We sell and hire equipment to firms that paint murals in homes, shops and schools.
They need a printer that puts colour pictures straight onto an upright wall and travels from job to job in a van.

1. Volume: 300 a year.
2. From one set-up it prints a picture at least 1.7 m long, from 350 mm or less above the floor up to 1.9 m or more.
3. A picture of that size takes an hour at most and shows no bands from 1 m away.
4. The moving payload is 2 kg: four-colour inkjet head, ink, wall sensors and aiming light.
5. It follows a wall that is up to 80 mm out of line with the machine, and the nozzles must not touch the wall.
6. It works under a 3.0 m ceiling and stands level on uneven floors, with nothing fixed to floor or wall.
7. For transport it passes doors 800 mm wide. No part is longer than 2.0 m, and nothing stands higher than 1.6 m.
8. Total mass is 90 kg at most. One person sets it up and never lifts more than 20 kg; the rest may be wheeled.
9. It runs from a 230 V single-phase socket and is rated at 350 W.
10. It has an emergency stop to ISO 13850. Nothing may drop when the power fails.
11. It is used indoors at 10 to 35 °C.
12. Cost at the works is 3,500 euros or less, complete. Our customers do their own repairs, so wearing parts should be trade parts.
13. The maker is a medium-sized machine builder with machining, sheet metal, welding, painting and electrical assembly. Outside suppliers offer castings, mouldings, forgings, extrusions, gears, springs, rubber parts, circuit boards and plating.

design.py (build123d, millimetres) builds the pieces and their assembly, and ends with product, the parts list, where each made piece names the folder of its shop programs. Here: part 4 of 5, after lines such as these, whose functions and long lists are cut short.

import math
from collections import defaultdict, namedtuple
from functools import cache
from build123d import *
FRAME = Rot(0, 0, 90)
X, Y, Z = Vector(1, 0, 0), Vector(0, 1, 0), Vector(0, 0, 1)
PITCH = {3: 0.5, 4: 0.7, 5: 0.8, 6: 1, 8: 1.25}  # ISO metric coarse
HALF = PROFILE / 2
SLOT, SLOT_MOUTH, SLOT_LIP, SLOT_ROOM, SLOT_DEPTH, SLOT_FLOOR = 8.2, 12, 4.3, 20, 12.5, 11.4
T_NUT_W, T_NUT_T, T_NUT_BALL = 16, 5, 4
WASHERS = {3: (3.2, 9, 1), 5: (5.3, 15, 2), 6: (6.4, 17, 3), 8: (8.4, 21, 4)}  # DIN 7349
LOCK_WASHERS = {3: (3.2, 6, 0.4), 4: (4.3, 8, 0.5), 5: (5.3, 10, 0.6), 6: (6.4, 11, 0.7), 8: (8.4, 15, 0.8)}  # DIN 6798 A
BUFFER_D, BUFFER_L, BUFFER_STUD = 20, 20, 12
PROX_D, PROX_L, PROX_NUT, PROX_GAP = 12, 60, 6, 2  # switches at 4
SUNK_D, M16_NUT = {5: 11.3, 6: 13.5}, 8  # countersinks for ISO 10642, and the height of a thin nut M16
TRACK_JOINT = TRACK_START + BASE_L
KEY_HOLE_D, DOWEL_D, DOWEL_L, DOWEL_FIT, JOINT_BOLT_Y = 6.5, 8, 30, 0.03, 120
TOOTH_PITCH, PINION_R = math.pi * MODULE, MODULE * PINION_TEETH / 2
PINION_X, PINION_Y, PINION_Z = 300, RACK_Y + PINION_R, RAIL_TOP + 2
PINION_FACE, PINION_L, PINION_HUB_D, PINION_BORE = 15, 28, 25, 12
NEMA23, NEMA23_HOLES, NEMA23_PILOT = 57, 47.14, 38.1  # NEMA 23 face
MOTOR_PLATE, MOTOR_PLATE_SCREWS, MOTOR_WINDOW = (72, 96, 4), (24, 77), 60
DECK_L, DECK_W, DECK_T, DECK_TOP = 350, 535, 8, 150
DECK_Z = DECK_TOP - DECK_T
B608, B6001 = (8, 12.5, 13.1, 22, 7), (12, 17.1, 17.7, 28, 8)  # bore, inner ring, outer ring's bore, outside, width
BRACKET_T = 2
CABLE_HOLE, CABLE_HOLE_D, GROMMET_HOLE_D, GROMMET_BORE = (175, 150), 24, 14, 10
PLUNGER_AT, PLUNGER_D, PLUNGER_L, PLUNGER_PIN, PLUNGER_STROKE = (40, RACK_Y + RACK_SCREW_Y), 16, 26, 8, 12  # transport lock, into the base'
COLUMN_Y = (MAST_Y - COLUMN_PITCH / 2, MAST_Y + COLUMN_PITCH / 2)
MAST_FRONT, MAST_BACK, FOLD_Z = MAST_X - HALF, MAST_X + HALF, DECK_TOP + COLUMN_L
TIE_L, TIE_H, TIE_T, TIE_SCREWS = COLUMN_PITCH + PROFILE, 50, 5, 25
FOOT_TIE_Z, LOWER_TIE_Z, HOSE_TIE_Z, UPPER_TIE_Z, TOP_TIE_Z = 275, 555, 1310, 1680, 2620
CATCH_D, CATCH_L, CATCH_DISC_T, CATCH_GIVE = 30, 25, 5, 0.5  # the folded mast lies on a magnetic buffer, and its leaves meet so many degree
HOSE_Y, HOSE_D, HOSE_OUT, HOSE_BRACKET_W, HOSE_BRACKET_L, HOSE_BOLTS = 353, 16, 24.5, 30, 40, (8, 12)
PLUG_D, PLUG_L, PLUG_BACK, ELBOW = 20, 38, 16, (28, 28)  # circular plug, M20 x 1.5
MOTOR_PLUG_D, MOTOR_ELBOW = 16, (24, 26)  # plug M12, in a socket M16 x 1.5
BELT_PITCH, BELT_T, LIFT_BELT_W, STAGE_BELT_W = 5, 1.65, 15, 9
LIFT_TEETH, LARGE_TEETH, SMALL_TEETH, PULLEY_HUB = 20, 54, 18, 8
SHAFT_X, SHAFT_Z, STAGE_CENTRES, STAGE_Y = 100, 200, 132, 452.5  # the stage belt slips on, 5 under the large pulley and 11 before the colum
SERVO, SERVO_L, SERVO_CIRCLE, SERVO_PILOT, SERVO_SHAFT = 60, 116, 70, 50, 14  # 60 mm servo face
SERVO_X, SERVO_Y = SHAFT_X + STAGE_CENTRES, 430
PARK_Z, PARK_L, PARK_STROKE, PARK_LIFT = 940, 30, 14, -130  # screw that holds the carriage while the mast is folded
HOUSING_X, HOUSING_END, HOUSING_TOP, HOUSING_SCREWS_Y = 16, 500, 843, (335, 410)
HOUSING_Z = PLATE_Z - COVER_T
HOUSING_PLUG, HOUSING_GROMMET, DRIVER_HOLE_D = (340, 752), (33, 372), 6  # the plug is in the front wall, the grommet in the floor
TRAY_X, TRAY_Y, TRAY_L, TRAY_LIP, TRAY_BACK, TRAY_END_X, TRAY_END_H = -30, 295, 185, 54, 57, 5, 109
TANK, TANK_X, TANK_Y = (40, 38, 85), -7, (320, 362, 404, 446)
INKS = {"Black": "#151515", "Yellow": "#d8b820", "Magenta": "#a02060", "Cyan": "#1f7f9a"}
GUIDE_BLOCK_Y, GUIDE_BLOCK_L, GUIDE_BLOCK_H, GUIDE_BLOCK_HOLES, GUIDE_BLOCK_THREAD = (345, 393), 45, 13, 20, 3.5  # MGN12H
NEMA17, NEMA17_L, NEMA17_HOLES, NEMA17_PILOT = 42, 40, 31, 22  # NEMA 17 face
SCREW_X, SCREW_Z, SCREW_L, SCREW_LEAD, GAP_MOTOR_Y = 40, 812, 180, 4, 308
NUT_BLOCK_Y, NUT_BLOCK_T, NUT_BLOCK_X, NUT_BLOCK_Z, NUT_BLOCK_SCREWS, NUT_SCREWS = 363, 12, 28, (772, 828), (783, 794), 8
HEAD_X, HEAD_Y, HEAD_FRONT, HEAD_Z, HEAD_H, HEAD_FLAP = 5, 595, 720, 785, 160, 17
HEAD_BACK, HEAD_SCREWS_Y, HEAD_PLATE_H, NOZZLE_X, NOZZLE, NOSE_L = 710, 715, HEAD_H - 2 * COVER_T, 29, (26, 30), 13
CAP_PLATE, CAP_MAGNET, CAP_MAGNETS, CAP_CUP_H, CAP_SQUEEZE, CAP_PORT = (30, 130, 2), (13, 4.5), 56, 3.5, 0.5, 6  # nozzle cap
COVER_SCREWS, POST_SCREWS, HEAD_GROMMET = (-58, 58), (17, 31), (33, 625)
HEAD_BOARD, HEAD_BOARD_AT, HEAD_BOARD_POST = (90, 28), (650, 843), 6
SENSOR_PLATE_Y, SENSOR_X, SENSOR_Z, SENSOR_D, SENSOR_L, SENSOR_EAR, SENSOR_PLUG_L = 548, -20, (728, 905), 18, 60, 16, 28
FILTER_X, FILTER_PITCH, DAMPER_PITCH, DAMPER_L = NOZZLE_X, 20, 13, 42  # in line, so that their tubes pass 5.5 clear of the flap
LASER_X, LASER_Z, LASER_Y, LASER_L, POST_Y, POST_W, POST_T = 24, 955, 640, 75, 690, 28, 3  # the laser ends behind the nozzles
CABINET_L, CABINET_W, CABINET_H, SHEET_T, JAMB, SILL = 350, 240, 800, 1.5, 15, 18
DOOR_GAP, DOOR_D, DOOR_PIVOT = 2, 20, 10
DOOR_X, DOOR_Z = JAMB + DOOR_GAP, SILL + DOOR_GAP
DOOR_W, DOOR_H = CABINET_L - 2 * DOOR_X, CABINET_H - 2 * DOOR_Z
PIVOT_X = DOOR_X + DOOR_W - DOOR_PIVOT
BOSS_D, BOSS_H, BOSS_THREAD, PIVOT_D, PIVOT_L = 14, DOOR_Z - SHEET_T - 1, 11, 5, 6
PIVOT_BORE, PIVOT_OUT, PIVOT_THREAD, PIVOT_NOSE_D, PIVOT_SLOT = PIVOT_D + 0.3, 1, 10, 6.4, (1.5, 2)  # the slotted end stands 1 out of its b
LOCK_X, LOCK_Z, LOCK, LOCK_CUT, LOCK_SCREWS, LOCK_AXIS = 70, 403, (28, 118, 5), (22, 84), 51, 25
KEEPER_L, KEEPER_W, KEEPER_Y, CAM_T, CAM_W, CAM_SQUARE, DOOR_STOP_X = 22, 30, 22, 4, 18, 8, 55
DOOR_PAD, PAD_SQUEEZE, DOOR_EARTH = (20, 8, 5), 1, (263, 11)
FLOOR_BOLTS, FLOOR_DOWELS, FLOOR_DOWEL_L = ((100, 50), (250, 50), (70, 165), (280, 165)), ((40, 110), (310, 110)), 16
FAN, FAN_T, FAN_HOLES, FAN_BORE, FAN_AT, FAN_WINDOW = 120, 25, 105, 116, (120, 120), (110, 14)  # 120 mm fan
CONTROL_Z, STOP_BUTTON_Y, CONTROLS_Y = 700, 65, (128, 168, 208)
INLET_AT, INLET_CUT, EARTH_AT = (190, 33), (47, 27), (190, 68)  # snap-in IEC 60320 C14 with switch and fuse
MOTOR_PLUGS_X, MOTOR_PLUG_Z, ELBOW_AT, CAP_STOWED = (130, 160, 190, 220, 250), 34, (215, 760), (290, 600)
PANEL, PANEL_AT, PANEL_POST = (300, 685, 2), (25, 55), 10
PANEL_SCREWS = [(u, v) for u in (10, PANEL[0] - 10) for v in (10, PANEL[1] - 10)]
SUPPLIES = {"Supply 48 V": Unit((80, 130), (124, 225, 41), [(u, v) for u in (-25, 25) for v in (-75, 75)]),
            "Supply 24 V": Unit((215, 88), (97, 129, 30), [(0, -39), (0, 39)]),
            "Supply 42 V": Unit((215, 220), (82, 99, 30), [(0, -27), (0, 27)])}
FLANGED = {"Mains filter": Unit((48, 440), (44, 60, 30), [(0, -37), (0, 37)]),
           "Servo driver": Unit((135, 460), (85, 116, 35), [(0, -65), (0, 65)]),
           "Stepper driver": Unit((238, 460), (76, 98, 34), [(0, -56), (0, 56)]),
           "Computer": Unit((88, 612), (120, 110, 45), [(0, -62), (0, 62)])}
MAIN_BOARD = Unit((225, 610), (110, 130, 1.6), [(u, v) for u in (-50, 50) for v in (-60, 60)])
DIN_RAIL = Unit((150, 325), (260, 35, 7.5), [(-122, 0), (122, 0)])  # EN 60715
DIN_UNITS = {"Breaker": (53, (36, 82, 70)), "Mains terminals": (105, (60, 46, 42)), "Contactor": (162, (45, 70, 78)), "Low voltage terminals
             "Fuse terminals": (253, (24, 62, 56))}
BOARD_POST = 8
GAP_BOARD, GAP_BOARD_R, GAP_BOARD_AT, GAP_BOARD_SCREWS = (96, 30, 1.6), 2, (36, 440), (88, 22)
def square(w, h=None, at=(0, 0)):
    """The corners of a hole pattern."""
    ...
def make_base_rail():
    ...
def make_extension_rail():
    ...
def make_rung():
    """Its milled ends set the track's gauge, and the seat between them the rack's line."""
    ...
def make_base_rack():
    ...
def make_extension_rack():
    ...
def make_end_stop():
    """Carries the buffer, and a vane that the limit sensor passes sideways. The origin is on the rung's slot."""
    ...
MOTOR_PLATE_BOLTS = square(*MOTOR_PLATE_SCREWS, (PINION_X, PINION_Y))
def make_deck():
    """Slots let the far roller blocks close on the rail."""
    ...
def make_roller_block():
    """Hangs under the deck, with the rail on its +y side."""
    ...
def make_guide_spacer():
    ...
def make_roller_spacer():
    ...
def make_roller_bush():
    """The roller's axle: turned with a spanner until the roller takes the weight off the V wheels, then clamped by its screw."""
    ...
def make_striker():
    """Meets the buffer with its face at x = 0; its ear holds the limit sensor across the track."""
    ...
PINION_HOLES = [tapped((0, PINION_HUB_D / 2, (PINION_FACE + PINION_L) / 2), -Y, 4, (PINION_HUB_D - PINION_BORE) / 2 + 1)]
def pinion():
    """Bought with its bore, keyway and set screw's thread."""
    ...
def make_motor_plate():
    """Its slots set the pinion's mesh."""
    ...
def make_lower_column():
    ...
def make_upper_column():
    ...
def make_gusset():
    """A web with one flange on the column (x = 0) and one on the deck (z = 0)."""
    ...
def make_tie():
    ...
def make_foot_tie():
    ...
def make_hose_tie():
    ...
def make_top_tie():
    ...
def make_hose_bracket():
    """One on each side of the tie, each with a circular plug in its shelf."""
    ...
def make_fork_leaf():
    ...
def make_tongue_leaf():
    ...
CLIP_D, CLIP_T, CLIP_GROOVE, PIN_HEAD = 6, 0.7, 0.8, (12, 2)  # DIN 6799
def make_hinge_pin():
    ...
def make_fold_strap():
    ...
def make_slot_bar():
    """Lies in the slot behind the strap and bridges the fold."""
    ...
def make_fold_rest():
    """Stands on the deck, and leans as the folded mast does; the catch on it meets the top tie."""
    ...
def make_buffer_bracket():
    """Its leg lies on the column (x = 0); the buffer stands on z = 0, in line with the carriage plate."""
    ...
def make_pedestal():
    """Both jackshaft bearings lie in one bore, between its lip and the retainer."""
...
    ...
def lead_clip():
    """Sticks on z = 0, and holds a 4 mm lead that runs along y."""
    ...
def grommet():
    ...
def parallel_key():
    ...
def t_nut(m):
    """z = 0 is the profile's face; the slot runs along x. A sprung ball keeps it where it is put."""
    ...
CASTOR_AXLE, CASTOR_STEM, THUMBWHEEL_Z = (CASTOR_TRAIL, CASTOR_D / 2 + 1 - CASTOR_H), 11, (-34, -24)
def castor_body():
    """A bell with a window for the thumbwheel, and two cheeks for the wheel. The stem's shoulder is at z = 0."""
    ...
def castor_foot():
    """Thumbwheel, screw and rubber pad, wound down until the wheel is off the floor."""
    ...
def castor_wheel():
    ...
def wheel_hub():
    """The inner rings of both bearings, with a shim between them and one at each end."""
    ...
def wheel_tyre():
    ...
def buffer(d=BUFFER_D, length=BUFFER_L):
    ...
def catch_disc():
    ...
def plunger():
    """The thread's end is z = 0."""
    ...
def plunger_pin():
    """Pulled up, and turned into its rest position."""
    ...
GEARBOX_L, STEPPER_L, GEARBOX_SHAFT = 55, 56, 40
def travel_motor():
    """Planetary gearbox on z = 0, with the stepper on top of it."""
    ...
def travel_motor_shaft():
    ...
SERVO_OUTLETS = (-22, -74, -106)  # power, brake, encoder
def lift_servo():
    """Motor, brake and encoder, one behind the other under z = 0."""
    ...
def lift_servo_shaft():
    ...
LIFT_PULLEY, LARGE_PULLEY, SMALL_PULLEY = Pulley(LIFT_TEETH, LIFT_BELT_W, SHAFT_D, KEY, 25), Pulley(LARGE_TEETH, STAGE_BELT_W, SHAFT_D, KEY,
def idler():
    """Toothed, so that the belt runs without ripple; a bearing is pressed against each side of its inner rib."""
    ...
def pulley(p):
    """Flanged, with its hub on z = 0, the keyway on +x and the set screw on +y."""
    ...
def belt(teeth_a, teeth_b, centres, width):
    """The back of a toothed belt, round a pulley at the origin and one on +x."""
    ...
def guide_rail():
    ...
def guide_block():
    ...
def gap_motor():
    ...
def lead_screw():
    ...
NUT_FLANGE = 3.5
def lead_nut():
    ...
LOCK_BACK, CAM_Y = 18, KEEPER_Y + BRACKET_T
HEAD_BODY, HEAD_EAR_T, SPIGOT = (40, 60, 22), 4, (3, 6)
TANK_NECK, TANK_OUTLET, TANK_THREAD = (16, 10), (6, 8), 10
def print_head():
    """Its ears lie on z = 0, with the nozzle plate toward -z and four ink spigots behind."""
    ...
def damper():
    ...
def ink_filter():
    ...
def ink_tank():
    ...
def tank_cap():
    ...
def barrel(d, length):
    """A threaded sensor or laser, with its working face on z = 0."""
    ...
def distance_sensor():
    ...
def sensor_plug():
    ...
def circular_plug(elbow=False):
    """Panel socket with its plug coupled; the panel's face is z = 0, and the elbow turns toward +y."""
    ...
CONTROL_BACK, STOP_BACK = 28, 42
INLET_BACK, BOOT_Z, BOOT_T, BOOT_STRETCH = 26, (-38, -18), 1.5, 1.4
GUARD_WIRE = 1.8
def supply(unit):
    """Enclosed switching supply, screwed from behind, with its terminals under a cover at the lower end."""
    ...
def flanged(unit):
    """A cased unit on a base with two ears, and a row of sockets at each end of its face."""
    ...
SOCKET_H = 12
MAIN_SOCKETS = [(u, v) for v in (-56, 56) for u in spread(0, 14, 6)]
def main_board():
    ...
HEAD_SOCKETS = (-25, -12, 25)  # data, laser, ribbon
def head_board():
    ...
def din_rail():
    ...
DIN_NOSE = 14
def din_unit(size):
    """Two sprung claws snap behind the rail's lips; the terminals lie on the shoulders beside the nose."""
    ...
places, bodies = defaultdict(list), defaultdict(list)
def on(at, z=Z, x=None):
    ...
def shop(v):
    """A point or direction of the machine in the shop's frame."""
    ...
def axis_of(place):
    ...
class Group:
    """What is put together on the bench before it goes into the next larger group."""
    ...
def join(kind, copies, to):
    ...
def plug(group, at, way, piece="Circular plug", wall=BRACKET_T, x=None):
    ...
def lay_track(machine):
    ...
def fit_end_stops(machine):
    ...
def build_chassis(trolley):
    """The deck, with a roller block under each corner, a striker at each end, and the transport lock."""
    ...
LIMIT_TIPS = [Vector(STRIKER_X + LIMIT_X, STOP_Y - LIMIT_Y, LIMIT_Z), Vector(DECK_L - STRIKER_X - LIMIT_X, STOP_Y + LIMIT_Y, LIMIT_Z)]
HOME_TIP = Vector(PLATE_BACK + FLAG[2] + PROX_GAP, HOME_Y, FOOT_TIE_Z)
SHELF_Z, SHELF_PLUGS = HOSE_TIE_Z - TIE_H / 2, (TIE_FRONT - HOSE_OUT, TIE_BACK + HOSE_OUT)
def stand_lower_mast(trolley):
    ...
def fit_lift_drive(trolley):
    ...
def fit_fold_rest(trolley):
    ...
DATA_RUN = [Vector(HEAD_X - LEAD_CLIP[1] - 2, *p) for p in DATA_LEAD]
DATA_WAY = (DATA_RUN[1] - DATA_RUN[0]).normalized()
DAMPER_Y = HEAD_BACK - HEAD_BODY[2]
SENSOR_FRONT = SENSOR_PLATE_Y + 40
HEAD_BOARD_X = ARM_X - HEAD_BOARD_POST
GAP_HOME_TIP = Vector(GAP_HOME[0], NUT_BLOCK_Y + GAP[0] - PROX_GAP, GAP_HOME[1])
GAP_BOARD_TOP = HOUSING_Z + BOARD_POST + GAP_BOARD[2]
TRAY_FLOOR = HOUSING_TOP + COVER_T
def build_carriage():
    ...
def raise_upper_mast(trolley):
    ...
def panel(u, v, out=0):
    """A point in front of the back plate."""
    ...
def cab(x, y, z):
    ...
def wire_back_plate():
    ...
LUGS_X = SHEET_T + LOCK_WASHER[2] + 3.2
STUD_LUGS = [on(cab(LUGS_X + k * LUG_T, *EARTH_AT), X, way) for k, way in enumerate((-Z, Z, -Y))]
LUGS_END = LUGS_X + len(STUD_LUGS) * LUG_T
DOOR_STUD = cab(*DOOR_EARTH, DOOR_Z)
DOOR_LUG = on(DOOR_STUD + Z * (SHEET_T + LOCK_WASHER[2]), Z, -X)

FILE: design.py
def build_door():
    group, axis = Group("door", "door"), cab(LOCK_X, 0, LOCK_Z + LOCK_AXIS)
    group.put("Door", Pos(cab(DOOR_X, 0, DOOR_Z)))
    group.unit([("Lock case", on(cab(LOCK_X, 0, LOCK_Z), -Y, X), None), ("Lock handle", on(axis, -Y, X), "lock")], -Y)
    group.secure("Button screw M4x6", [cab(x, SHEET_T, z) for x, z in LOCK_SPOTS], Y)
    join("press", group.put("Clinch stud", Pos(DOOR_STUD), -Z, 12), "Door-1")
    group.fasten("Lock washer M4", [DOOR_STUD + Z * SHEET_T], Z)
    group.put("Earth lug", DOOR_LUG, Z, 15)
    group.fasten("Lock washer M4", [DOOR_LUG.position + Z * LUG_T], Z)
    group.fasten("Nut M4", [DOOR_LUG.position + Z * (LUG_T + LOCK_WASHER[2])], Z)
    group.put("Lock cam", on(axis + Y * CAM_Y, Y, -X), Y, 10, "lock")
    group.secure("Button screw M6x12", [axis + Y * (CAM_Y + CAM_T)], Y, body="lock")
    return group


PAD_Y = DOOR_D + DOOR_PAD[2] - PAD_SQUEEZE  # the pad presses the door out against its cam, and takes up the welding's scatter


def build_cabinet():
    group, t = Group("cabinet", "trolley"), SHEET_T
    group.put("Cabinet shell", Pos(cab(0, 0, 0)))
    for name, z, way in (("floor", 0, Z), ("top", CABINET_H, -Z)):  # TIG seams, ground flush
        end = Group(f"cabinet {name}", "trolley")
        sheet = end.put(f"Cabinet {name}", Pos(cab(0, 0, z)))
        join("weld", end.put("Pivot boss", on(cab(PIVOT_X, DOOR_PIVOT, z) + way * t, way), way), sheet)
        if not z:
            join("weld", end.put("Keeper", on(cab(DOOR_STOP_X, PAD_Y, t), X, Y), Z), sheet)
        group.add(end, -way)
        join("weld", sheet, "Cabinet shell-1")
    join("weld", group.put("Keeper", Pos(cab(t, KEEPER_Y, LOCK_Z + LOCK_AXIS)), X), "Cabinet shell-1")
    join("press", group.put("Standoff M5x10", [on(cab(x, CABINET_W, z), -Y) for x, z in PANEL_SPOTS], Y, 15), "Cabinet shell-1")
    join("snap", group.put("Grommet", on(cab(*CABLE_HOLE, 0)), -Z, 10), "Cabinet floor-1")
    group.fasten("Button screw M4x12", [cab(0, *EARTH_AT)], -X)
    group.fasten("Lock washer M4", [cab(t, *EARTH_AT)], X)
    group.fasten("Nut M4", [cab(t + LOCK_WASHER[2], *EARTH_AT)], X)
    for lug in STUD_LUGS:
        group.put("Earth lug", lug, X, 15)
    group.fasten("Lock washer M4", [cab(LUGS_END, *EARTH_AT)], X)
    group.fasten("Nut M4", [cab(LUGS_END + LOCK_WASHER[2], *EARTH_AT)], X)
    group.add(wire_back_plate(), -Y, CABINET_W + 20)
    group.secure("Cap screw M5x10", [panel(*p) for p in PANEL_SCREWS], -Y)

    wall = on(cab(CABINET_L - t, *FAN_AT), X, Y)
    group.unit([("Fan", wall, None), ("Fan impeller", wall, "fan")], -X, 60)
    group.put("Fan guard", on(cab(CABINET_L, *FAN_AT), X, Y), X)
    group.fasten("Button screw M4x35", [cab(CABINET_L + GUARD_WIRE, *p) for p in FAN_SPOTS], X)
    group.put("Fan guard", on(cab(CABINET_L - t - FAN_T, *FAN_AT), -X, Y), -X, 15)
    group.fasten("Nut M4", [cab(CABINET_L - t - FAN_T - GUARD_WIRE, *p) for p in FAN_SPOTS], -X, 10)

    outward = lambda y, z: on(cab(0, y, z), -X, -Y)
    for piece, y in list(zip(("Panel button", "Panel button", "USB socket"), CONTROLS_Y))[::-1]:
        group.put(piece, outward(y, CONTROL_Z), -X)
        group.fasten("Nut M16x1", [cab(t, y, CONTROL_Z)], X, 30, Z)
    stop = outward(STOP_BUTTON_Y, CONTROL_Z)
    group.put("Stop legend", stop, -X)
    group.unit([("Stop button", stop, None), ("Stop mushroom", stop, None)], -X, 50)
    group.fasten("Nut M22x1.5", [cab(t, STOP_BUTTON_Y, CONTROL_Z)], X, 45)
    join("snap", group.put("Mains inlet", outward(*INLET_AT), -X), "Cabinet shell-1")
    join("press", group.put("Inlet boot", outward(*INLET_AT), X, 15), "Mains inlet-1")
    group.fasten("Motor plug", [cab(x, CABINET_W, MOTOR_PLUG_Z) for x in MOTOR_PLUGS_X], Y, 25, -X)
    group.fasten("Nut M16x1.5", [cab(x, CABINET_W - t, MOTOR_PLUG_Z) for x in MOTOR_PLUGS_X], -Y, 18, Z)
    plug(group, cab(ELBOW_AT[0], CABINET_W, ELBOW_AT[1]), Y, "Elbow plug", t, -X)

    join("glue", group.put("Door pad", on(cab(DOOR_STOP_X, PAD_Y, t + KEEPER_L - DOOR_PAD[1] / 2), -Y, X), -Y, 10), "Keeper-1")
    group.put("Nylon washer", Pos(cab(PIVOT_X, DOOR_PIVOT, t + BOSS_H)), Z, 10)
    group.add(build_door(), path=[X * 14, -Y * 80], turn={"at": shop(cab(t + KEEPER_L, CAM_Y, 0)), "axis": shop(Z), "angle": -6})
    for z, way in ((0, Z), (CABINET_H, -Z)):
        group.put("Door pivot", on(cab(PIVOT_X, DOOR_PIVOT, z) + way * (t - PIVOT_OUT), way), -way, 30)
    return group


MOTOR_FACE = DECK_TOP + MOTOR_PLATE[2]


def fit_travel_drive(machine):
    """The pinion drops into the rack through the deck's window, with a tooth in the nearest gap."""
    group, turn = Group("travel drive", "trolley"), Rot(0, 0, math.degrees((TRACK_JOINT - PINION_X) % TOOTH_PITCH / PINION_R) - 90)
    face, hub = Pos(PINION_X, PINION_Y, MOTOR_FACE), Pos(PINION_X, PINION_Y, PINION_Z) * turn
    group.put("Motor plate", Pos(PINION_X, PINION_Y, DECK_TOP))
    group.unit([("Travel motor", face, None), ("Travel motor shaft", face * turn, "pinion")], Z, 50)
    group.secure("Button screw M5x12", [(*p, DECK_TOP) for p in square(NEMA23_HOLES, at=(PINION_X, PINION_Y))], -Z)
    group.put("Pinion", hub, -Z, 30, "pinion")
    grub = hub * on((0, PINION_BORE / 2 - 0.01 + 6, PINION_HOLES[0].at[2]), Y)
    group.put("Set screw M4x6", grub, axis_of(grub), 12, "pinion")
    machine.add(group, Z)
    machine.fasten("Washer M6", [(*p, MOTOR_FACE) for p in MOTOR_PLATE_BOLTS], Z, body="trolley")
    machine.fasten("Cap screw M6x14", [(*p, MOTOR_FACE + WASHERS[6][2]) for p in MOTOR_PLATE_BOLTS], Z, body="trolley")


def stow_nozzle_cap(machine):
    """While the machine prints, the cap's magnets hold it on the cabinet's back, with its lip clear of the sheet."""
    group, face = Group("nozzle cap", "trolley"), on(cab(CAP_STOWED[0], CABINET_W + CAP_MAGNET[1], CAP_STOWED[1]), Y, X)
    plate_copy = group.put("Cap plate", face)
    join("press", group.put("Capping cup", face, -Y, 20), plate_copy)
    join("magnet", group.put("Pot magnet", [face * Pos(*p) for p in CAP_SPOTS], -Y, 15), "Cabinet shell-1")
    group.put("Nut M3", [face * Pos(*p, CAP_PLATE[2]) for p in CAP_SPOTS], Y, 15)
    machine.add(group, Y, 20)


def build_machine():
    machine, trolley = Group("machine", "track"), Group("trolley", "trolley")
    lay_track(machine)
    build_chassis(trolley)
    stand_lower_mast(trolley)
    fit_lift_drive(trolley)
    fit_fold_rest(trolley)
    trolley.add(build_carriage(), Z, FOLD_Z - HOUSING_Z + 60)
    raise_upper_mast(trolley)
    machine.add(trolley, -X, DECK_L + 60)
    fit_travel_drive(machine)
    machine.add(build_cabinet(), path=[Z * 20, -Y * 100])  # wired on the bench, lowered onto the dowels, and bolted through its open door
    door_open = {copy: shop(-Y * DOOR_W) for copy in bodies["door"] + bodies["lock"]}
    seat = SHEET_T + WASHERS[6][2]
    for piece, z in (("Washer M6", SHEET_T), ("Lock washer M6", seat), ("Cap screw M6x14", seat + LOCK_WASHERS[6][2])):
        machine.put(piece, [Pos(cab(*p, z)) for p in FLOOR_BOLTS], body="trolley", path=[Z * 40, -Y * CABINET_W], aside=door_open)
    stow_nozzle_cap(machine)
    fit_end_stops(machine)
    return machine.steps


def copies(piece, shape):
    return [FRAME * place * shape for place in places[piece]]


# ---------------------------------------------------------------- cables and ink tubes

def lead(d, finish, *corners, radius=None, hanging=False):
    """A cable through (body, point) corners, each rounded to three and a half diameters or, if it hangs free, as far as the runs allow."""
    radius, points = radius or 3.5 * d, [Vector(p) for _, p in corners]
    runs = [b - a for a, b in zip(points, points[1:])]
    ways = [run.normalized() for run in runs]
    room = [run.length * (0.5 if 0 < k < len(runs) - 1 else 0.9) for k, run in enumerate(runs)]
    through = [(corners[0][0], points[0], ways[0])]
    for k, ((body, _), p, a, b) in enumerate(zip(corners[1:], points[1:], ways, ways[1:])):
        cut = max(radius * math.tan(math.radians(a.get_angle(b)) / 2), hanging * min(room[k:k + 2]))
        through += [(body, p - a * cut, a), (body, p + b * cut, b)]
    through.append((corners[-1][0], points[-1], ways[-1]))
    through = [t for k, t in enumerate(through) if not k or (t[1] - through[k - 1][1]).length > 1]
    return {"d": d, "finish": finish, "through": [[body, shop(p), shop(way)] for body, p, way in through]}


def fixed(body, *points):
    return [(body, p) for p in points]


def terminal(name, u, end=-1):
    """A terminal u from the middle of a unit on the back plate, in its lower (-1) or upper (1) row."""
    if name in DIN_UNITS:
        middle, (_, h, t) = DIN_UNITS[name]
        return panel(middle + u, DIN_RAIL.at[1] + end * 0.38 * h, t - DIN_NOSE)
    if name == "Main board":
        return panel(MAIN_BOARD.at[0] + u, MAIN_BOARD.at[1] + end * MAIN_SOCKETS[-1][1], BOARD_POST - PANEL[2] + MAIN_BOARD.size[2] + SOCKET_H)
    unit = {**SUPPLIES, **FLANGED}[name]
    return panel(unit.at[0] + u, unit.at[1] + end * (unit.size[1] / 2 - 9), unit.size[2])


def cabinet_wiring():
    """Each lead leaves its terminal toward the door and crosses in a lane where it meets no other."""
    mains, low, fuses, main = "Mains terminals", "Low voltage terminals", "Fuse terminals", "Main board"
    black, grey, earth, red, yellow = "black rubber", "grey plastic", "green plastic", "red plastic", "#d8b820 plastic"
    inlet = lambda y, z, x: [cab(INLET_BACK, INLET_AT[0] + y, INLET_AT[1] + z), cab(x, INLET_AT[0] + y, INLET_AT[1] + z)]
    control = lambda y, back, x: [cab(back, y, CONTROL_Z), cab(x, y, CONTROL_Z)]
    elbow = lambda x: [cab(ELBOW_AT[0] + x, CABINET_W - PLUG_BACK, ELBOW_AT[1])]
    socket = lambda k: [cab(MOTOR_PLUGS_X[k], CABINET_W - PLUG_BACK, MOTOR_PLUG_Z)]
    hole = Vector(*CABLE_HOLE, DECK_Z - 2)
    limit = lambda tip, s: [tip + Y * s * PROX_L, tip + Y * s * (PROX_L + 20), Vector(hole.X - s * 2.4, tip.Y + s * (PROX_L + 20), hole.Z), hole + Vector(-s * 2.4, 45, 0),
                            hole + Vector(-s * 2.4, 0, -8), hole + Vector(-s * 2.4, 0, 62 + s * 4)]
    lug = lambda place, out: [(place * Pos(LUG_ARM, 0, LUG_BARREL[1] + z)).position for z in (0, out)]
    runs = [(3, "brown plastic", inlet(-7, 0, 50), terminal("Breaker", -9)), (3, "blue plastic", inlet(7, -3.5, 56), terminal("Breaker", 9)),
            (3, "brown plastic", [terminal("Breaker", -9, 1)], terminal("Mains filter", -9)), (3, "blue plastic", [terminal("Breaker", 9, 1)], terminal("Mains filter", 9)),
            (3, "brown plastic", [terminal("Mains filter", -9, 1)], terminal(mains, -26, 1)), (3, "blue plastic", [terminal("Mains filter", 9, 1)], terminal(mains, -16, 1)),
            (3, earth, lug(STUD_LUGS[1], 20), terminal(mains, -6, 1)),
            *((5, black, [terminal(mains, 4, end)], terminal("Contactor", -16, end)) for end in (1, -1)),
            *((6, black, [terminal(mains, u)], terminal(name, -25)) for u, name in zip((-26, -16, -6), SUPPLIES)),
            (6, red, [terminal("Supply 48 V", 25)], terminal(fuses, 0)), (5, red, [terminal("Supply 24 V", 25)], terminal(low, -16)), (4, red, [terminal("Supply 42 V", 25)], terminal(main, -35)),
            (6, red, [terminal(fuses, 6, 1)], terminal("Servo driver", -28)), (5, red, [terminal(fuses, -6, 1)], terminal("Stepper driver", -24)),
            (4, red, [terminal("Contactor", -5, 1)], terminal("Servo driver", -14)), (4, red, [terminal(low, 0)], terminal("Contactor", 16)),
            (4, red, [terminal(low, -16, 1)], terminal("Computer", 40)), (4, red, [terminal(low, 0, 1)], terminal(main, -21)),
            (4, black, [cab(CABINET_L - SHEET_T - x, FAN_AT[0] + 40, FAN_AT[1] + 55) for x in (FAN_T, 50)], terminal(low, 16)),
            (4, yellow, control(STOP_BUTTON_Y - 4.5, STOP_BACK, 64), terminal("Contactor", -5)), (4, yellow, control(STOP_BUTTON_Y + 4.5, STOP_BACK, 58), terminal(main, -21, 1)),
            (4, grey, control(CONTROLS_Y[0], CONTROL_BACK, 42), terminal("Contactor", 5)), (4, yellow, [terminal("Contactor", 5, 1)], terminal(main, -7, 1)),
            (4, grey, control(CONTROLS_Y[1], CONTROL_BACK, 44), terminal("Computer", -15)), (4, black, control(CONTROLS_Y[2], CONTROL_BACK, 49), terminal("Computer", -35)),
            (4, black, [terminal("Computer", 40, 1)], terminal(main, -35, 1)), (4, grey, [terminal(main, -7)], terminal("Servo driver", 25, 1)),
            (4, grey, [terminal("Servo driver", 5, 1)], terminal(main, 7)), (4, grey, [terminal(main, 21)], terminal("Stepper driver", -24, 1)),
            (5, grey, elbow(3), terminal(main, 35, 1)), (4, red, elbow(-3), terminal("Contactor", 16, 1)),
            (4, black, socket(0), terminal(main, 35)), (5, black, socket(1), terminal("Servo driver", -20, 1)), (4, black, socket(2), terminal("Servo driver", 26)),
            (6, black, socket(3), terminal("Servo driver", 0)), (5, black, socket(4), terminal("Stepper driver", 28)),
            (4, black, limit(LIMIT_TIPS[0], 1), terminal(main, 7, 1)), (4, black, limit(LIMIT_TIPS[1], -1), terminal(main, 21, 1))]
    cables = []
    for k, (d, finish, start, end) in zip(LANES, runs, strict=True):
        lane, a, room = FIRST_LANE - LANE_PITCH * k, start[-1], 7 * d + 1
        if abs(a.Y - lane) < room and len(start) > 1:
            lane = a.Y
        crossing = [Vector(a.X, lane, a.Z)] * (lane != a.Y) + [Vector(end.X, lane, a.Z)] * (min(abs(end.X - a.X), abs(end.Z - a.Z)) > room)
        cables.append(lead(d, finish, *fixed("trolley", *start, *crossing, Vector(end.X, lane, end.Z), end)))
    on_door = lug(DOOR_LUG, 130)
    return [*cables, lead(3, earth, *fixed("trolley", *inlet(0, 3.5, 50), *lug(STUD_LUGS[0], 50 - LUGS_X - LUG_BARREL[1])[::-1])),
            lead(3, earth, *fixed("door", *on_door, on_door[1] + X * 50),
                 *fixed("trolley", cab(PIVOT_X - 15, 45, 110), cab(PIVOT_X - 15, 32, 25), cab(28, 32, 25), *lug(STUD_LUGS[2], 13)[::-1]))]


FIRST_LANE, LANE_PITCH, LOOP_Z, SAG_Z = 132, 2.6, 410, 592
LANES = (3, 17, 3, 1, 6, 2, 11, 0, 0, 1, 10, 7, 7, 2, 0, 16, 3, 10, 4, 7, 1, 0, 28, 14, 22, 10, 4, 3, 0, 3, 3, 8, 1, 8, 25, 13, 1, 4, 2, 13, 11)  # of each lead, counted toward the door
GAP_SOCKETS = {"motor": (-32, 9), "home": (-20, 9), "upper": (21, 9), "lower": (21, 2), "supply": (33, 9)}  # on the gap board, from its middle
GAP_SOCKET_H = 7


def deck_wiring():
    """From the lift's home sensor, the servo's encoder, brake and windings, and the travel stepper, each to its plug on the cabinet."""
    servo = lambda k, rise: [Vector(SERVO_X, SERVO_Y + SERVO_OUTLETS[k], SHAFT_Z + SERVO / 2 + z) for z in (6, 6 + rise)]
    stepper, home = Vector(PINION_X - NEMA23 / 2 - 4, PINION_Y, MOTOR_FACE + GEARBOX_L + STEPPER_L - 10), HOME_TIP + X * PROX_L
    runs = [(4, [home, home + X * 20, Vector(home.X + 10, COLUMN_Y[0] - HALF, home.Z)], 0), (5, servo(2, 50), 0), (4, servo(1, 62), 0), (6, servo(0, 74), 0), (5, [stepper, stepper - X * 18], 25)]
    mouths = [cab(x, CABINET_W + MOTOR_ELBOW[0], MOTOR_PLUG_Z + MOTOR_ELBOW[1]) for x in MOTOR_PLUGS_X]
    return [lead(d, "black rubber", *fixed("trolley", *start, (mouth.X, mouth.Y, start[-1].Z - fall), mouth)) for (d, start, fall), mouth in zip(runs, mouths)]


def mast_wiring():
    """The hose from the cabinet to the tie under the fold, the link over the tie, and the loop that hangs to the carriage.

    The hose is a corrugated conduit; the drag-chain leads in it are 5 thick at most, and so roll at eleven diameters.
    The loop lies along the track, so that a step can't swing it toward the belt, which runs 31 beside it."""
    hose, (inner, outer), mouth = "black rubber", SHELF_PLUGS, SHELF_Z - PLUG_L
    elbow, end = cab(ELBOW_AT[0], CABINET_W + ELBOW[0], ELBOW_AT[1] + ELBOW[1]), Vector(HOUSING_X - ELBOW[0], HOUSING_PLUG[0], HOUSING_PLUG[1] - ELBOW[1])
    over = HOSE_TIE_Z + TIE_H / 2 + 22
    return [lead(HOSE_D, hose, *fixed("trolley", elbow, elbow + Z * 30, (outer, COLUMN_Y[0] - 35, mouth - 130), (outer - 4, HOSE_Y, mouth - 45), (outer, HOSE_Y, mouth)), hanging=True),
            lead(7, hose, *fixed("trolley", (outer, HOSE_Y, SHELF_Z + PLUG_BACK), (outer, HOSE_Y, over), (inner, HOSE_Y, over), (inner, HOSE_Y, SHELF_Z + PLUG_BACK))),
            lead(HOSE_D, hose, *fixed("trolley", (inner, HOSE_Y, mouth), (inner, HOSE_Y, LOOP_Z), (end.X, end.Y, LOOP_Z)), ("carriage", end), radius=math.hypot(inner - end.X, HOSE_Y - end.Y) / 2)]


def carriage_wiring():
    """The sensors' leads stay behind their faces."""
    pale, black = "#dedbd4 plastic", "black rubber"
    socket = lambda name, rise=0: Vector(GAP_BOARD_AT[0] - GAP_SOCKETS[name][1], GAP_BOARD_AT[1] + GAP_SOCKETS[name][0], GAP_BOARD_TOP + GAP_SOCKET_H + rise)
    cups = lambda s: Vector(HOUSING_X + PLUG_BACK - 3, HOUSING_PLUG[0] + 6, HOUSING_PLUG[1] + 3.5 * s)
    grommet_at = lambda k, z: Vector(HOUSING_GROMMET[0] + 2.6 * math.cos(k * 2.1), HOUSING_GROMMET[1] + 2.6 * math.sin(k * 2.1), z)
    out = lambda k, *inside: fixed("carriage", *inside, grommet_at(k, inside[-1].Z), grommet_at(k, HOUSING_Z - 22))
    plug_end = lambda k: Vector(SENSOR_X, SENSOR_FRONT - SENSOR_L - SENSOR_PLUG_L, SENSOR_Z[k])
    head_socket = lambda k, side: Vector(HEAD_BOARD_X - 1.6 - SOCKET_H / 2 - 4, HEAD_BOARD_AT[0] + HEAD_SOCKETS[k], HEAD_BOARD_AT[1] + 5 * side)
    data, laser, motor = head_socket(0, 1) - Y * 2.5, Vector(LASER_X, LASER_Y, LASER_Z), Vector(SCREW_X - 10, GAP_MOTOR_Y - NEMA17_L + 7, SCREW_Z - NEMA17 / 2)
    home, side, board_end = GAP_HOME_TIP - Y * PROX_L, SENSOR_X - 22, GAP_BOARD_AT[1] - GAP_BOARD[0] / 2
    ribbon, entry = head_socket(2, -1), Vector(HEAD_GROMMET[0], HEAD_GROMMET[1] + 2.5, HEAD_TOP)
    low, middle, high = (socket("home", rise).Z for rise in (7.5, 11, 16))  # lanes under the nut block
    return [lead(4, black, *fixed("carriage", cups(-1), cups(-1) + Y * 5, cups(-1) + Vector(-8, 18, 0), (HOUSING_X + 5, board_end - 5, high), (HOUSING_X + 5, socket("upper").Y - 10, high), socket("supply", 16), socket("supply"))),
            lead(3, black, *fixed("carriage", socket("motor"), socket("motor", 11), (SCREW_X, board_end, middle), (SCREW_X, GAP_MOTOR_Y + 10, middle), (motor.X, motor.Y, middle), motor)),
            lead(2, black, *fixed("carriage", socket("home"), socket("home", 7.5), (SCREW_X + 4, board_end + 10, low), (SCREW_X + 4, home.Y - 10, low), home - Y * 10, home)),
            lead(4, pale, *out(2, cups(1)), ("carriage", (side, HOUSING_END - 30, SAG_Z + 45)), ("head", (side, HEAD_Y - 25, SAG_Z)),
                 *fixed("head", DATA_RUN[0] - DATA_WAY * 35, DATA_RUN[0] + DATA_WAY * 35, DATA_RUN[1], (data.X, data.Y, DATA_RUN[1].Z), data), hanging=True),
            lead(4, pale, *out(1, socket("upper"), socket("upper", 16)), ("carriage", (side + 7, HOUSING_END - 28, SAG_Z + 52)), ("head", (side + 7, HEAD_Y - 35, SAG_Z + 10)),
                 *fixed("head", (side - 5, SENSOR_FRONT - 8, SENSOR_Z[0]), (side - 8, SENSOR_PLATE_Y - 20, SENSOR_Z[1] - 35), plug_end(1) + Vector(-30, -18, 0), plug_end(1) - Y * 18, plug_end(1)), hanging=True),
            lead(3, pale, *out(0, socket("lower"), socket("lower", 16)), ("carriage", (SENSOR_X + 15, HOUSING_END - 60, SAG_Z + 40)),
                 *fixed("head", plug_end(0) + Vector(0, -16, -96), plug_end(0) - Y * 16, plug_end(0)), hanging=True),
            lead(4, black, *fixed("head", laser, laser - Y * 17, entry + Z * 25, entry - Z * 8, head_socket(1, 1)), radius=13),
            *(lead(1, "white plastic", *fixed("head", ribbon + Y * k, ribbon + (Y + Z) * k - Z * 12, (ribbon.X, DAMPER_Y + 8 + k, ribbon.Z - 12 + k),
                                              (ribbon.X, DAMPER_Y + 8 + k, HEAD_Z + HEAD_BODY[1] / 2))) for k in (-2, 2))]


def ink_tubes():
    """From each tank along the tray, in an arch that gives for the gap's stroke, to its filter, and on to its damper.

    The ink stands 50 to 160 above the nozzles, so each damper's valve opens only to the head's suction, or to the syringe's on the nozzle cap."""
    tubes = []
    for k, (colour, y, z, damper_z) in enumerate(zip(INKS.values(), TANK_Y, FILTER_Z[::-1], DAMPER_Z[::-1])):
        outlet, lane, finish = Vector(TANK_X + TANK[0] / 2 + TANK_OUTLET[0], y, TRAY_FLOOR + TANK_OUTLET[1]), 52 - 5 * k, f"{colour} plastic"
        inlet, drop = Vector(FILTER_X, SENSOR_PLATE_Y + BRACKET_T - 15, z), SENSOR_PLATE_Y - 24 - 3.5 * k
        tubes.append(lead(3, finish, *fixed("carriage", outlet, (lane, y, outlet.Z), (lane, TRAY_Y + TRAY_L - 10, outlet.Z), (lane, TRAY_Y + TRAY_L - 10, SENSOR_Z[1] + 15)),
                          *fixed("head", (lane - 12, drop, SENSOR_Z[1] + 15), (FILTER_X + 4 * k, drop, z), inlet)))
        start, end = Vector(FILTER_X, SENSOR_PLATE_Y + BRACKET_T + 31, z), Vector(NOZZLE_X, DAMPER_Y - DAMPER_L - 6, damper_z)
        tubes.append(lead(3, finish, *fixed("head", start, start + Y * 20, end - Y * 10, end)))
    return tubes


# ---------------------------------------------------------------- pieces

EXTRUDED, PLATE_ALLOY, SHEET_ALLOY = "aluminium 6063-T6", "aluminium 6061-T6", "aluminium 5052-H32"
STEEL, SHEET_STEEL, TURNING_STEEL = "mild steel S235", "steel DC01", "free-cutting steel 11SMnPb30"
GREY, DARK, LIGHT, BLACKENED, ZINC, BRIGHT = "#8a8b90 paint", "#46474b paint", "#a9aab5 paint", "blackened steel", "zinc steel", "aluminium"
FAMILIES = [(EXTRUDED, BRIGHT, "Base rail, Extension rail, Rung, Lower column, Upper column"),
            ("steel C45", BLACKENED, "Base rack, Extension rack, Jackshaft"),
            (STEEL, BLACKENED, "End stop, Striker, Motor plate, Servo bracket, Gusset, Hose bracket, Anchor cap, Tension cap, Home flag, Gap bracket, Retainer"),
            (STEEL, BLACKENED, "Belt guard, Nip guard, Buffer bracket, Fold rest"),
            (STEEL, ZINC, "Fork leaf, Tongue leaf, Fold strap, Slot bar, Idler cheek, Lock cam, Sensor plate, Laser post, Cap plate"),
            (TURNING_STEEL, ZINC, "Guide spacer, Roller spacer, Wheel standoff, Eccentric bush, Roller bush, Hinge pin, Door pivot"),
            (PLATE_ALLOY, BRIGHT, "Pedestal, Belt shroud, Carriage plate, Slide arm, Anchor block, Tension block, Nut block, Head plate"),
            (PLATE_ALLOY, GREY, "Deck"), (PLATE_ALLOY, DARK, "Tie, Foot tie, Hose tie, Top tie"),
            (SHEET_ALLOY, DARK, "Housing, Hatch lid, Head cover"), (SHEET_ALLOY, LIGHT, "Ink tray"),
            (SHEET_STEEL, GREY, "Cabinet shell, Cabinet top, Cabinet floor, Door, Keeper"), (STEEL, GREY, "Pivot boss, Roller block"),
            ("galvanised steel DX51D", ZINC, "Back plate"), ("FR4", "green plastic", "Gap board")]
MADE = {name: (material, finish) for material, finish, names in FAMILIES for name in names.split(", ")}


def thread(male, d, start, end, pitch=None):
    return {"male": male, "d": d, "pitch": pitch or PITCH[d], "from": list(start), "to": list(end)}


def along_z(male, d, z0, z1, pitch=None, at=(0, 0)):
    return thread(male, d, (*at, z0), (*at, z1), pitch)


def bought(label, finish, material, grams, *threads):
    return {"bought": label, "finish": finish, "material": material, "grams": grams, **({"threads": list(threads)} if threads else {})}

def piece_list():
    pieces = {name: {"folder": name.lower().replace(" ", "_"), "material": material, "finish": finish} for name, (material, finish) in MADE.items()}
    pieces["Pivot boss"]["threads"] = [along_z(False, 8, 0, BOSS_THREAD)]
    pieces["Door pivot"]["threads"] = [along_z(True, 8, 0, PIVOT_THREAD)]

    for name in places:
        if name.split()[1:2] == ["screw"] and name.split()[0] in SCREW_STANDARDS:
            pieces[name] = {"bought": f"{SCREW_STANDARDS[name.split()[0]]} {name.split()[2]}"}
    standard = {"Nut M3": "ISO4032 M3", "Nut M4": "ISO4032 M4", "Nut M5": "ISO4032 M5", "Nut M6": "ISO4032 M6", "Nut M12x1": "ISO4035 M12x1", "Nut M16x1": "ISO4035 M16x1", "Nut M16x1.5": "ISO4035 M16x1.5",
                "Lock nut M4": "ISO10511 M4", "Lock nut M5": "ISO7040 M5", "Lock nut M8": "ISO7040 M8", "Wing nut M8": "DIN315 M8", "Nylon washer": "NYLON M5",
                "Dowel": f"ISO2338 {DOWEL_D}x{DOWEL_L}", "Deck dowel": f"ISO2338 {DOWEL_D}x{FLOOR_DOWEL_L}", "E-clip": f"DIN6799 {CLIP_D}", "Clinch nut M4": "CLINCH M4", "Standoff M3x8": "STANDOFF M3x8",
                "Standoff M5x10": "STANDOFF M5x10", "Clinch stud": "STUD M4x8", **{f"{size} {side} ring": f"BEARING {size}" for size in (608, 6001) for side in ("inner", "outer")}}
    pieces |= {name: {"bought": label} for name, label in standard.items()}

    castor, wheel, lock = "levelling castor 70 high, with screw foot and M8 stem", "V wheel 24 x 11, acetal tyre on two 625-2RS bearings", "flush swing-handle cabinet lock with key"
    index_plunger = "index plunger M16 x 1.5 with rest position, sprung pin 8, stroke 12"
    stepper = "NEMA 23 stepper motor 1.2 N m 3 A with planetary gearbox 5:1"
    servo = "servo motor 48 V 200 W 0.64 N m with encoder and 24 V spring brake"
    screw_motor = "NEMA 17 stepper motor 0.4 N m 1 A with lead screw Tr8x4 and anti-backlash nut"
    fan, stop, plastic = "fan 120 x 25 with brushless motor, 24 V 3 W", "emergency stop button 22 mm, 2 NC", "black plastic"
    pulley_thread = lambda p: thread(False, 4, (0, p.bore / 2, PULLEY_HUB / 2), (0, p.hub / 2, PULLEY_HUB / 2))
    return pieces | {
        **{f"T-nut M{m}": bought(f"T-slot nut M{m} with sprung ball, slot 8", ZINC, "steel", 10, along_z(False, m, -SLOT_LIP - T_NUT_T, 2 - SLOT_LIP)) for m in (6, 8)},
        **{f"Washer M{m}": bought(f"heavy washer DIN 7349 for M{m}", ZINC, "steel", grams) for m, grams in zip(WASHERS, (0.4, 2.4, 4.6, 9))},
        **{f"Lock washer M{m}": bought(f"serrated lock washer DIN 6798 A for M{m}", ZINC, "steel", grams) for m, grams in zip(LOCK_WASHERS, (0.06, 0.2, 0.27, 0.35, 0.75))},
        "Earth lug": bought("angled ring lug M4 for earth wire of 1.5 mm2", "nickel", "brass", 1.5),
        "Parking screw": bought(f"socket screw M6 x {PARK_L} with nylon locking patch", BLACKENED, "steel", 9, along_z(True, 6, 0, -PARK_L)),
        "Cable clip": bought("cable clip for two leads of 4 mm", plastic, "PA6", 0.6), "Door pad": bought("self-adhesive rubber pad 20 x 8 x 5", "black rubber", "rubber", 1),
        "Idler": bought("flanged timing idler HTD 5M, 20 teeth, bored for two ball bearings of 22", BRIGHT, "aluminium", 22),
        "Key": bought("parallel key DIN 6885 A 4 x 4 x 16", "steel", "steel", 2),
        "Pinion": bought("pinion module 1.5, 20 teeth, face 15, bore 12 with keyway", BLACKENED, "steel", 103, thread(False, 4, (0, PINION_BORE / 2, PINION_HOLES[0].at[2]), PINION_HOLES[0].at)),
        "Board spacer": bought("spacer 3.2 x 6 x 6", "white plastic", "PA6", 0.2), "Grommet": bought("rubber grommet 10 x 14", "black rubber", "rubber", 1),
        "Nut M20x1.5": bought("panel nut M20 x 1.5", "nickel", "brass", 7, along_z(False, PLUG_D, 0, 4, 1.5)),
        "Nut M22x1.5": bought("panel nut M22 x 1.5", plastic, "PA6", 2, along_z(False, 22, 0, 6, 1.5)),
        "Sensor nut": bought("sensor nut M18 x 1", "#c8741e plastic", "PA6", 2, along_z(False, SENSOR_D, 0, 8, 1)),
        "Laser nut": bought("thin nut M18 x 1", BLACKENED, "steel", 6, along_z(False, SENSOR_D, 0, 4, 1)),
        "Buffer": bought("rubber buffer 20 x 20 with M6 stud", "black rubber", "rubber", 14, along_z(True, 6, 0, -BUFFER_STUD)),
        "Mast catch": bought("magnetic door holder 30 x 25 on a rubber buffer, 60 N, with M6 stud", "black rubber", "rubber", 45, along_z(True, 6, 0, -BUFFER_STUD)),
        "Catch disc": bought("countersunk steel disc 30 x 5 for a magnet", ZINC, "steel", 25), "Diamond pin": bought("diamond locating pin 8 m6 x 30", "steel", "steel", 10),
        "Plunger": bought(index_plunger, BLACKENED, "steel", 40, along_z(True, PLUNGER_D, 0, PLUNGER_L, 1.5)), "Plunger pin": bought(index_plunger, plastic, "steel", 30),
        "Capping cup": bought("capping cup for the print head, with foam pad, and plugged Luer port for the priming syringe", "black rubber", "rubber EPDM", 3),
        "Pot magnet": bought("pot magnet 13 x 4.5 with M3 stud, 40 N", "nickel", "steel", 5, along_z(True, 3, 0, 7)), "Lead clip": bought("self-adhesive clip for a lead of 4 mm", plastic, "PA6", 0.3),
        "Castor body": bought(castor, "#55565a paint", "aluminium", 190, along_z(True, 8, 0, CASTOR_STEM)),
        "Castor foot": bought(castor, plastic, "steel", 110), "Castor wheel": bought(castor, plastic, "PA6", 25),
        "V wheel hub": bought(wheel, "steel", "steel", 5), "V wheel": bought(wheel, plastic, "acetal (POM)", 10),
        "Travel motor": bought(stepper, "black paint", "steel", 1550, *(along_z(False, 5, 0, 10, at=p) for p in square(NEMA23_HOLES))), "Travel motor shaft": bought(stepper, "steel", "steel", 45),
        "Lift servo": bought(servo, "black paint", "steel", 1400), "Lift servo shaft": bought(servo, "steel", "steel", 50),
        **{name: bought(f"timing pulley HTD 5M, {p.teeth} teeth, bore {p.bore}", BRIGHT, "aluminium", grams, pulley_thread(p))
           for name, p, grams in (("Lift pulley", LIFT_PULLEY, 40), ("Large pulley", LARGE_PULLEY, 200), ("Small pulley", SMALL_PULLEY, 25))},
        "Stage belt": bought("timing belt HTD 450-5M-9", "black rubber", "rubber", 16), "Lift belt": bought("open timing belt HTD 5M-15, steel cord, 4930 long", "#2c2c2e rubber", "rubber", 300),
        "Guide rail": bought("miniature linear rail MGN12, 200 long", "steel", "steel", 130),
        "Guide block": bought("ball block MGN12H with wipers", "steel", "steel", 54, *(along_z(False, 3, GUIDE_BLOCK_H, GUIDE_BLOCK_H - GUIDE_BLOCK_THREAD, at=p) for p in square(GUIDE_BLOCK_HOLES))),
        "Gap motor": bought(screw_motor, "black paint", "steel", 240, *(along_z(False, 3, 0, -6, at=p) for p in square(NEMA17_HOLES))), "Lead screw": bought(screw_motor, "steel", "steel", 65),
        "Lead nut": bought(screw_motor, "brass", "brass", 16, *(along_z(False, 3, 0, -NUT_FLANGE, at=(0, s * NUT_SCREWS)) for s in (-1, 1))),
        "Lock case": bought(lock, "black paint", "zinc", 110, *(along_z(False, 4, 0, LOCK[2] - 0.5, at=(0, s * LOCK_SCREWS)) for s in (-1, 1))),
        "Lock handle": bought(lock, "black paint", "zinc", 55, along_z(False, 6, -CAM_Y - CAM_T + 0.3, 14 - CAM_Y - CAM_T)),
        "Print head": bought("piezo inkjet print head, four colours, 42 V", plastic, "PPS-GF40", 70), "Damper": bought("ink damper with pressure-regulating valve", "white plastic", "PP", 8),
        "Ink filter": bought("bulkhead ink filter 10 um", "white plastic", "PP", 4, along_z(True, 6, 0, -9)),
        "Ink tank": bought("ink tank 100 ml, filled", plastic, "PP", 130, along_z(True, TANK_NECK[0], TANK[2], TANK[2] + TANK_NECK[1], 2), along_z(False, 4, 0, TANK_THREAD)),
        **{f"{ink} cap": bought("vented tank cap", f"{colour} plastic", "PP", 2, along_z(False, TANK_NECK[0], 0, 1 - TANK_NECK[1], 2)) for ink, colour in INKS.items()},
        "Limit sensor": bought("inductive sensor M12, 24 V, range 4 mm on all metals", "nickel", "brass", 30, along_z(True, PROX_D, 0, PROX_L, 1)),
        "Distance sensor": bought("laser distance sensor M18, laser class 2, range 100 to 300 mm, spot 3 mm, response 2 ms, 24 V, 0 to 10 V", "#c8741e plastic", "PBT-GF30", 30, along_z(True, SENSOR_D, 0, SENSOR_L, 1), along_z(True, 12, SENSOR_L, SENSOR_L + 8, 1)),
        "Sensor plug": bought("keyed plug M12, 4 pins", "#55565a plastic", "PA6", 10, along_z(False, 12, 0, 8, 1)),
        "Laser": bought("cross-line laser module M18, 5 V 5 mW", "black paint", "aluminium", 45, along_z(True, SENSOR_D, 0, LASER_L, 1)),
        "Circular plug": bought("keyed circular plug and panel socket M20, 14 pins", plastic, "zinc", 55, along_z(True, PLUG_D, 0, -10, 1.5)),
        "Elbow plug": bought("keyed circular elbow plug and panel socket M20, 14 pins", plastic, "zinc", 70, along_z(True, PLUG_D, 0, -10, 1.5)),
        "Motor plug": bought("keyed elbow plug M12 and panel socket, coded for its lead, to 16 A", plastic, "zinc", 35, along_z(True, MOTOR_PLUG_D, 0, -10, 1.5)),
        "Panel button": bought("push button 16 mm, 24 V", plastic, "PA6", 12, along_z(True, 16, 0, -18, 1)), "USB socket": bought("panel USB socket 16 mm", plastic, "PA6", 12, along_z(True, 16, 0, -18, 1)),
        "Stop button": bought(stop, plastic, "PA6", 40, along_z(True, 22, 0, -16, 1.5)), "Stop mushroom": bought(stop, "#a81c14 plastic", "PA6", 12),
        "Stop legend": bought("legend plate 60 x 60", "#e0b050 plastic", "PC", 4), "Inlet boot": bought("insulating boot for a mains inlet 47 x 27", "black rubber", "rubber", 8),
        "Mains inlet": bought("mains inlet IEC C14 with two-pole main switch and fuse T6.3 A, 250 V 10 A", plastic, "PA6 V0", 35),
        "Fan": bought(fan, plastic, "PBT-GF30", 110), "Fan impeller": bought(fan, plastic, "PBT-GF30", 50), "Fan guard": bought("wire finger guard 120 mm", "chrome", "steel", 35),
        **{name: bought(f"enclosed power supply {rating} with covered terminals", BRIGHT, "aluminium", grams, *(along_z(False, 4, 0, 6, at=p) for p in SUPPLIES[name].screws))
           for name, rating, grams in (("Supply 48 V", "48 V 600 W", 950), ("Supply 24 V", "24 V 100 W", 340), ("Supply 42 V", "42 V 50 W", 230))},
        "Mains filter": bought("potted mains filter 250 V 6 A", "grey plastic", "PA6 V0", 110), "Servo driver": bought("servo driver 48 V 20 A peak with brake and encoder outputs and built-in braking resistor", "black paint", "aluminium", 400),
        "Stepper driver": bought("stepper driver 48 V 4.2 A", "black paint", "aluminium", 250), "Computer": bought("fanless computer 24 V 25 W with wireless network", "#55565a paint", "aluminium", 850),
        "Main board": bought("print and motion controller board 24 V 8 W", "green plastic", "FR4", 130), "Head board": bought("print head driver board 42 V 5 W", "green plastic", "FR4", 25),
        "DIN rail": bought("DIN rail 35 x 7.5, 260 long", ZINC, "steel", 90), "Breaker": bought("circuit breaker 230 V 6 A with residual current trip 30 mA", "white plastic", "PA6 V0", 200),
        "Contactor": bought("contactor 4 poles 230 V 12 A with mirror contact, coil 24 V", "grey plastic", "PA6 V0", 380), "Mains terminals": bought("terminal blocks L, N, PE, 250 V 24 A", "grey plastic", "PA6 V0", 100),
        "Fuse terminals": bought("fuse terminal blocks 60 V with fuses T10 A and T4 A", "grey plastic", "PA6 V0", 60),
        "Low voltage terminals": bought("terminal blocks 24 V and 0 V, 24 A", "#2a55b8 plastic", "PA6 V0", 80)}


if __name__ == "__main__":
    order = build_machine()
    assembly = Compound(children=[
        *copies("Base rail", make_base_rail()),  # Base rail
        *copies("Rung", make_rung()),  # Rung
        *copies("Base rack", make_base_rack()),  # Base rack
        *copies("Extension rail", make_extension_rail()),  # Extension rail
        *copies("Extension rack", make_extension_rack()),  # Extension rack
        *copies("Deck", make_deck()),  # Deck
        *copies("Roller block", make_roller_block()),  # Roller block
        *copies("Guide spacer", make_guide_spacer()),  # Guide spacer
        *copies("Roller spacer", make_roller_spacer()),  # Roller spacer
        *copies("Roller bush", make_roller_bush()),  # Roller bush
        *copies("Striker", make_striker()),  # Striker
        *copies("Lower column", make_lower_column()),  # Lower column
        *copies("Foot tie", make_foot_tie()),  # Foot tie
        *copies("Tie", make_tie()),  # Tie
        *copies("Hose tie", make_hose_tie()),  # Hose tie
        *copies("Fork leaf", make_fork_leaf()),  # Fork leaf
        *copies("Buffer bracket", make_buffer_bracket()),  # Buffer bracket
        *copies("Gusset", make_gusset()),  # Gusset
        *copies("Hose bracket", make_hose_bracket()),  # Hose bracket
        *copies("Jackshaft", make_jackshaft()),  # Jackshaft
        *copies("Pedestal", make_pedestal()),  # Pedestal
        *copies("Retainer", make_retainer()),  # Retainer
        *copies("Belt shroud", make_belt_shroud()),  # Belt shroud
        *copies("Nip guard", make_nip_guard()),  # Nip guard
        *copies("Servo bracket", make_servo_bracket()),  # Servo bracket
        *copies("Belt guard", make_belt_guard()),  # Belt guard
        *copies("Fold rest", make_fold_rest()),  # Fold rest
        *copies("Carriage plate", make_carriage_plate()),  # Carriage plate
        *copies("Wheel standoff", make_wheel_standoff()),  # Wheel standoff
        *copies("Eccentric bush", make_eccentric_bush()),  # Eccentric bush
        *copies("Home flag", make_home_flag()),  # Home flag
        *copies("Anchor cap", make_anchor_cap()),  # Anchor cap
        *copies("Anchor block", make_anchor_block()),  # Anchor block
        *copies("Tension cap", make_tension_cap()),  # Tension cap
        *copies("Tension block", make_tension_block()),  # Tension block
        *copies("Slide arm", make_slide_arm()),  # Slide arm
        *copies("Head plate", make_head_plate()),  # Head plate
        *copies("Head cover", make_head_cover()),  # Head cover
        *copies("Laser post", make_laser_post()),  # Laser post
        *copies("Sensor plate", make_sensor_plate()),  # Sensor plate
        *copies("Gap bracket", make_gap_bracket()),  # Gap bracket
        *copies("Nut block", make_nut_block()),  # Nut block
        *copies("Housing", make_housing()),  # Housing
        *copies("Gap board", make_gap_board()),  # Gap board
        *copies("Hatch lid", make_hatch_lid()),  # Hatch lid
        *copies("Ink tray", make_ink_tray()),  # Ink tray
        *copies("Upper column", make_upper_column()),  # Upper column
        *copies("Top tie", make_top_tie()),  # Top tie
        *copies("Tongue leaf", make_tongue_leaf()),  # Tongue leaf
        *copies("Idler cheek", make_idler_cheek()),  # Idler cheek
        *copies("Slot bar", make_slot_bar()),  # Slot bar
        *copies("Hinge pin", make_hinge_pin()),  # Hinge pin
        *copies("Fold strap", make_fold_strap()),  # Fold strap
        *copies("Motor plate", make_motor_plate()),  # Motor plate
        *copies("Pinion", pinion()),  # Pinion
        *copies("Cabinet shell", make_cabinet_shell()),  # Cabinet shell
        *copies("Cabinet floor", make_cabinet_floor()),  # Cabinet floor
        *copies("Pivot boss", make_pivot_boss()),  # Pivot boss
        *copies("Keeper", make_keeper()),  # Keeper
        *copies("Cabinet top", make_cabinet_top()),  # Cabinet top
        *copies("Back plate", make_back_plate()),  # Back plate
        *copies("Door", make_door()),  # Door
        *copies("Lock cam", make_lock_cam()),  # Lock cam
        *copies("Door pivot", make_door_pivot()),  # Door pivot
        *copies("Cap plate", make_cap_plate()),  # Cap plate
        *copies("End stop", make_end_stop()),  # End stop
        *copies("T-nut M6", t_nut(6)),  # T-nut M6
        *copies("T-nut M8", t_nut(8)),  # T-nut M8
        *copies("Castor body", castor_body()),  # Castor body
        *copies("Castor foot", castor_foot()),  # Castor foot
        *copies("Castor wheel", castor_wheel()),  # Castor wheel
        *copies("Dowel", dowel(DOWEL_L)),  # Dowel
        *copies("Diamond pin", diamond_pin()),  # Diamond pin
        *copies("Deck dowel", dowel(FLOOR_DOWEL_L)),  # Deck dowel
        *copies("Washer M8", ring(*WASHERS[8])),  # Washer M8
        *copies("Wing nut M8", wing_nut()),  # Wing nut M8
        *copies("V wheel hub", wheel_hub()),  # V wheel hub
        *copies("V wheel", wheel_tyre()),  # V wheel
        *copies("608 inner ring", inner_ring(B608)),  # 608 inner ring
        *copies("608 outer ring", outer_ring(B608)),  # 608 outer ring
        *copies("Washer M6", ring(*WASHERS[6])),  # Washer M6
        *copies("Limit sensor", barrel(PROX_D, PROX_L)),  # Limit sensor
        *copies("Nut M12x1", nut(12, 18, PROX_NUT)),  # Nut M12x1
        *copies("Cable clip", cable_clip()),  # Cable clip
        *copies("Plunger", plunger()),  # Plunger
        *copies("Plunger pin", plunger_pin()),  # Plunger pin
        *copies("Nut M16x1.5", nut(16, 24, M16_NUT)),  # Nut M16x1.5
        *copies("Buffer", buffer()),  # Buffer
        *copies("Mast catch", buffer(CATCH_D, CATCH_L)),  # Mast catch
        *copies("Catch disc", catch_disc()),  # Catch disc
        *copies("Nut M6", nut(6, 10, 5.2)),  # Nut M6
        *copies("Lock nut M5", nut(5, 8, 4.7, 1.5)),  # Lock nut M5
        *copies("Circular plug", circular_plug()),  # Circular plug
        *copies("Nut M20x1.5", nut(PLUG_D, 25, 4)),  # Nut M20x1.5
        *copies("6001 inner ring", inner_ring(B6001)),  # 6001 inner ring
        *copies("6001 outer ring", outer_ring(B6001)),  # 6001 outer ring
        *copies("Key", parallel_key()),  # Key
        *copies("Lift pulley", pulley(LIFT_PULLEY)),  # Lift pulley
        *copies("Large pulley", pulley(LARGE_PULLEY)),  # Large pulley
        *copies("Lift servo", lift_servo()),  # Lift servo
        *copies("Lift servo shaft", lift_servo_shaft()),  # Lift servo shaft
        *copies("Small pulley", pulley(SMALL_PULLEY)),  # Small pulley
        *copies("Stage belt", belt(LARGE_TEETH, SMALL_TEETH, STAGE_CENTRES, STAGE_BELT_W)),  # Stage belt
        *copies("Nut M5", nut(5, 8, 4.7)),  # Nut M5
        *copies("Washer M5", ring(*WASHERS[5])),  # Washer M5
        *copies("Guide rail", guide_rail()),  # Guide rail
        *copies("Guide block", guide_block()),  # Guide block
        *copies("Print head", print_head()),  # Print head
        *copies("Damper", damper()),  # Damper
        *copies("Board spacer", ring(3.2, 6, HEAD_BOARD_POST)),  # Board spacer
        *copies("Head board", head_board()),  # Head board
        *copies("Grommet", grommet()),  # Grommet
        *copies("Lead clip", lead_clip()),  # Lead clip
        *copies("Laser", barrel(SENSOR_D, LASER_L)),  # Laser
        *copies("Laser nut", nut(SENSOR_D, 24, 4)),  # Laser nut
        *copies("Ink filter", ink_filter()),  # Ink filter
        *copies("Distance sensor", distance_sensor()),  # Distance sensor
        *copies("Sensor nut", nut(SENSOR_D, 24, 8)),  # Sensor nut
        *copies("Sensor plug", sensor_plug()),  # Sensor plug
        *copies("Washer M3", ring(*WASHERS[3])),  # Washer M3
        *copies("Gap motor", gap_motor()),  # Gap motor
        *copies("Lead screw", lead_screw()),  # Lead screw
        *copies("Lead nut", lead_nut()),  # Lead nut
        *copies("Clinch nut M4", clinch_nut(4, 5.4, 7.9, 2)),  # Clinch nut M4
        *copies("Standoff M3x8", ring(3, 4.2, BOARD_POST)),  # Standoff M3x8
        *copies("Ink tank", ink_tank()),  # Ink tank
        *copies("Black cap", tank_cap()),  # Black cap
        *copies("Yellow cap", tank_cap()),  # Yellow cap
        *copies("Magenta cap", tank_cap()),  # Magenta cap
        *copies("Cyan cap", tank_cap()),  # Cyan cap
        *copies("Parking screw", screw("Cap", 6, PARK_L)),  # Parking screw
        *copies("Idler", idler()),  # Idler
        *copies("Lock nut M8", nut(8, 13, 6.8, 2.4)),  # Lock nut M8
        *copies("Lock nut M4", nut(4, 7, 3.2, 1.8)),  # Lock nut M4
        *copies("E-clip", e_clip()),  # E-clip
        *copies("Lift belt", belt(LIFT_TEETH, LIFT_TEETH, TOP_TIE_Z - SHAFT_Z, LIFT_BELT_W)),  # Lift belt
        *copies("Travel motor", travel_motor()),  # Travel motor
        *copies("Travel motor shaft", travel_motor_shaft()),  # Travel motor shaft
        *copies("Standoff M5x10", ring(5, 7.1, PANEL_POST)),  # Standoff M5x10
        *copies("Supply 48 V", supply(SUPPLIES["Supply 48 V"])),  # Supply 48 V
        *copies("Supply 24 V", supply(SUPPLIES["Supply 24 V"])),  # Supply 24 V
        *copies("Supply 42 V", supply(SUPPLIES["Supply 42 V"])),  # Supply 42 V
        *copies("Mains filter", flanged(FLANGED["Mains filter"])),  # Mains filter
        *copies("Servo driver", flanged(FLANGED["Servo driver"])),  # Servo driver
        *copies("Stepper driver", flanged(FLANGED["Stepper driver"])),  # Stepper driver
        *copies("Computer", flanged(FLANGED["Computer"])),  # Computer
        *copies("DIN rail", din_rail()),  # DIN rail
        *copies("Main board", main_board()),  # Main board
        *copies("Breaker", din_unit(DIN_UNITS["Breaker"][1])),  # Breaker
        *copies("Mains terminals", din_unit(DIN_UNITS["Mains terminals"][1])),  # Mains terminals
        *copies("Contactor", din_unit(DIN_UNITS["Contactor"][1])),  # Contactor
        *copies("Low voltage terminals", din_unit(DIN_UNITS["Low voltage terminals"][1])),  # Low voltage terminals
